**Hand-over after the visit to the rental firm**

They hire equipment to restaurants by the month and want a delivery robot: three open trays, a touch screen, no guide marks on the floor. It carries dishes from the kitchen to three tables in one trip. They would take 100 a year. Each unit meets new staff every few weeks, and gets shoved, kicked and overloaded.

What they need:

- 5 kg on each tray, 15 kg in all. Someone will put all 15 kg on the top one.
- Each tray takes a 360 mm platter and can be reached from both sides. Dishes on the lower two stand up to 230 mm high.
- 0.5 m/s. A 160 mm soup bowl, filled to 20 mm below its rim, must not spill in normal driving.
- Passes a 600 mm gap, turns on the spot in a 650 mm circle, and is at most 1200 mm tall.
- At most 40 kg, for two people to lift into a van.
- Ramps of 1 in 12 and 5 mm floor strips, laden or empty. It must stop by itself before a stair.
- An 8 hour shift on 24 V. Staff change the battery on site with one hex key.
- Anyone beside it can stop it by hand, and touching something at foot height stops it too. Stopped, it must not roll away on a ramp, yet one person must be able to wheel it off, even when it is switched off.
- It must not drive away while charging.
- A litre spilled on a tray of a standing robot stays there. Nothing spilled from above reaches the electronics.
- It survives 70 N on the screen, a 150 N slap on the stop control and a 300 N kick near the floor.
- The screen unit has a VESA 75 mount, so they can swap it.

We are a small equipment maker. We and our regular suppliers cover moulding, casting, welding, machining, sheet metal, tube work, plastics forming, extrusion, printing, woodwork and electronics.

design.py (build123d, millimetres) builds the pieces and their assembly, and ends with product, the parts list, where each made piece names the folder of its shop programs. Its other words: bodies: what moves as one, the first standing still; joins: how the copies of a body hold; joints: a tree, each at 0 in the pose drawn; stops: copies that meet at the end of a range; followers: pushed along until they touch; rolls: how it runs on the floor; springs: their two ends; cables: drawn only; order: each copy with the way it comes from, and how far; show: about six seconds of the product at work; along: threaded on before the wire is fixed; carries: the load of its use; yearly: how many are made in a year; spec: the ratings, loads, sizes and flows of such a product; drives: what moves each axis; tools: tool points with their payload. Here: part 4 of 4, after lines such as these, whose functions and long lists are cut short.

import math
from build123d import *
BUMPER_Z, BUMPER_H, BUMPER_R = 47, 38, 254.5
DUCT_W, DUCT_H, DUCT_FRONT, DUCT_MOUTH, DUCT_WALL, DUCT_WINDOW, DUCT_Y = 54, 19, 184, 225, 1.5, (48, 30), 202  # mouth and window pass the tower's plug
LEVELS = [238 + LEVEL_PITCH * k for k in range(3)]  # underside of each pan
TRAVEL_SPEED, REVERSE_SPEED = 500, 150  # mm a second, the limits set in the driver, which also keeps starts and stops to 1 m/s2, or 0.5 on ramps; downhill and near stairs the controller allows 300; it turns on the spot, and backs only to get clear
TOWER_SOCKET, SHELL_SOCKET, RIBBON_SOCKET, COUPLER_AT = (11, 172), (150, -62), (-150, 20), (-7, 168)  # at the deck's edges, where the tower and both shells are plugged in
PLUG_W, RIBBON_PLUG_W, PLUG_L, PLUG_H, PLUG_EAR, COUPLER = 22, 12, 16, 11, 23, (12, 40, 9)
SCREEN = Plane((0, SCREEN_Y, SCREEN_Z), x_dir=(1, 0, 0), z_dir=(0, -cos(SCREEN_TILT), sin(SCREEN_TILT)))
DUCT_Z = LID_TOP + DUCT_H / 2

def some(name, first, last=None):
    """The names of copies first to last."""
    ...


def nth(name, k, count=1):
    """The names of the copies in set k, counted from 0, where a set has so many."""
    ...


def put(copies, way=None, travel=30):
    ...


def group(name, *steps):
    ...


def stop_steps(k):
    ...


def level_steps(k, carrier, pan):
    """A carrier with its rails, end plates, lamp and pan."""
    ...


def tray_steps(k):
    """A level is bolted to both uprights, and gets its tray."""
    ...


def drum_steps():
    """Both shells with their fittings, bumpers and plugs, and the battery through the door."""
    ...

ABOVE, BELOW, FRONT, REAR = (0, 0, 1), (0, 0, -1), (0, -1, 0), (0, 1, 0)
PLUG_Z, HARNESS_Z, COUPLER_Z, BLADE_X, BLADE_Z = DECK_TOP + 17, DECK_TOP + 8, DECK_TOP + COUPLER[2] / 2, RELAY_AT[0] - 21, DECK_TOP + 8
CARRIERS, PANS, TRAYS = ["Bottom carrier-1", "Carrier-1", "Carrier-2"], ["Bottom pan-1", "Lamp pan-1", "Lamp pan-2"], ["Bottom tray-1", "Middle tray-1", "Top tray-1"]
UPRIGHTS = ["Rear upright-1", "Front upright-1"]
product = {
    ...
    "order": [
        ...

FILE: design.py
        group("scanner", put(["Scanner bracket-1"]), put(["Laser scanner-1"], ABOVE), put(some("Scanner screw", 1, 4), BELOW)),
        group("deck", put(["Deck-1"]), put(some("Deck nut", 1, 16), BELOW), put(some("Board standoff", 1, 12), BELOW), put(some("Grommet", 1, 2), ABOVE),
              *[put(nth("Damper", k) + nth("Damper rod", k), BELOW) for k in range(2)], put(some("Damper nut", 1, 2), ABOVE), put(some("Damper nut", 3, 4), BELOW, 55),
              put(["Motor driver-1", "Computer-1", "Motor relay-1", "Controller board-1", "Power board-1", "Standby board-1", "USB coupler-1", "Ribbon socket-1", *some("Harness socket", 1, 2)], ABOVE), put(["@scanner"], ABOVE),
              put(some("Deck screw", 1, 16) + some("Board screw", 1, 12), ABOVE, 70)),
        put(some("Arm spring", 1, 2), ABOVE), put(["@deck"], ABOVE, 60), put(some("Riser", 1, 4), ABOVE),
        group("lid", put(["Drum lid-1"]), put(["Cable duct-1", "Scanner grommet-1"], ABOVE), put(["Lid seal-1"], BELOW)), put(["@lid"], ABOVE, 60), put(some("Riser sleeve", 1, 4), ABOVE, 50),
        level_steps(0, CARRIERS[0], PANS[0]), put(["@level 1"], ABOVE, 40), put(some("Riser screw", 1, 4), ABOVE),
        # The loom is laid in the rear upright on the bench, from its top and before the cap; its plug then goes in at the duct's mouth and down through the lid, and comes out the same way
        *[step for k, (upright, way) in enumerate(zip(UPRIGHTS, (FRONT, REAR))) for step in (
            group(f"upright {k + 1}", put([upright]), put(nth("Rivet nut", k, 12), way, 15), put(nth("Upright cap", k), ABOVE)), put([f"@upright {k + 1}"], ABOVE, 80))],
        {"put": ["Harness plug-1"], "path": [[0, DUCT_Y - TOWER_SOCKET[1] - PLUG_L / 4, 0], [-TOWER_SOCKET[0], 0, 0], [0, 0, DUCT_Z - HARNESS_Z], [0, 80, 0]]},
        put(["Duct gland-1"], REAR, 40), put(["Duct cover-1"], REAR), put(some("Duct screw", 1, 2), REAR),
        *tray_steps(0), *[step for k in (1, 2) for step in (level_steps(k, CARRIERS[k], PANS[k]), put([f"@level {k + 1}"], ABOVE, LEVELS[2] - LEVELS[k] + 70), *tray_steps(k))],
        group("screen", put(["Screen case-1"]), put(some("Screen insert", 1, 4), -SCREEN.z_dir), put(["Display bezel-1", "Display-1", "Display board-1"], SCREEN.z_dir)),
        group("neck", put(["Neck-1"]), put(some("Neck nut", 1, 4), REAR), put(some("Cover standoff", 1, 4), FRONT), put(some("Cable clamp", 1, 2), REAR), put(["@screen"], SCREEN.z_dir), put(some("Screen screw", 1, 4), -SCREEN.z_dir)),
        put(["@neck"], REAR, 120), put(some("Neck screw", 1, 4), FRONT, 35),
        group("cover", put(["Neck cover-1"]), *stop_steps(0), *stop_steps(1), put(["Release button-1"], REAR), put(["Socket nut-4"], FRONT)),
        put(["@cover"], REAR, 80), put(some("Cover screw", 1, 4), REAR),
        put(["Front strip-1"], FRONT), put(["Rear strip-1"], REAR), *drum_steps(),
        *[{"put": [box], "path": [[0, 0, 15], [420, 0, 0]]} for box in some("Meal box", 1, 2)]],
    "show": [{"light": True, "seconds": 0.4}, {"move": {"roll": 850}, "seconds": 2.4}, {"light": True, "seconds": 0.8},
             {"move": {"roll": 850 - REVERSE_SPEED / 2, **{f"caster swivel {k}": 180 for k in range(1, 5)}}, "seconds": 0.8}, {"move": {"roll": 850 - 2 * REVERSE_SPEED}, "seconds": 1.6, "steady": True}],
    # The size is the body's: the bumper stands 4.5 outside it, and the drip rail 5.5, the vent hood 6 and the neck 15 behind it. Loads: the whole payload on the top tray, a push that would tip the laden robot, a slap on a stop button, a kick
    "spec": {"size": [500, 500, None], "grams": 30000, "volts": 24, "run_hours": 8, "mates": [["Screen case-1", "VESA 75"]],
             "loads": [{"on": "Top tray-1", "newtons": 150, "way": BELOW}, {"on": "Screen case-1", "newtons": 70, "way": REAR}, {"on": "Stop button-1", "newtons": 150, "way": [-1, 0, 0]},
                       {"on": "Bumper-1", "newtons": 300, "way": REAR, "at": [0, -BUMPER_R, BUMPER_Z]}]},
}
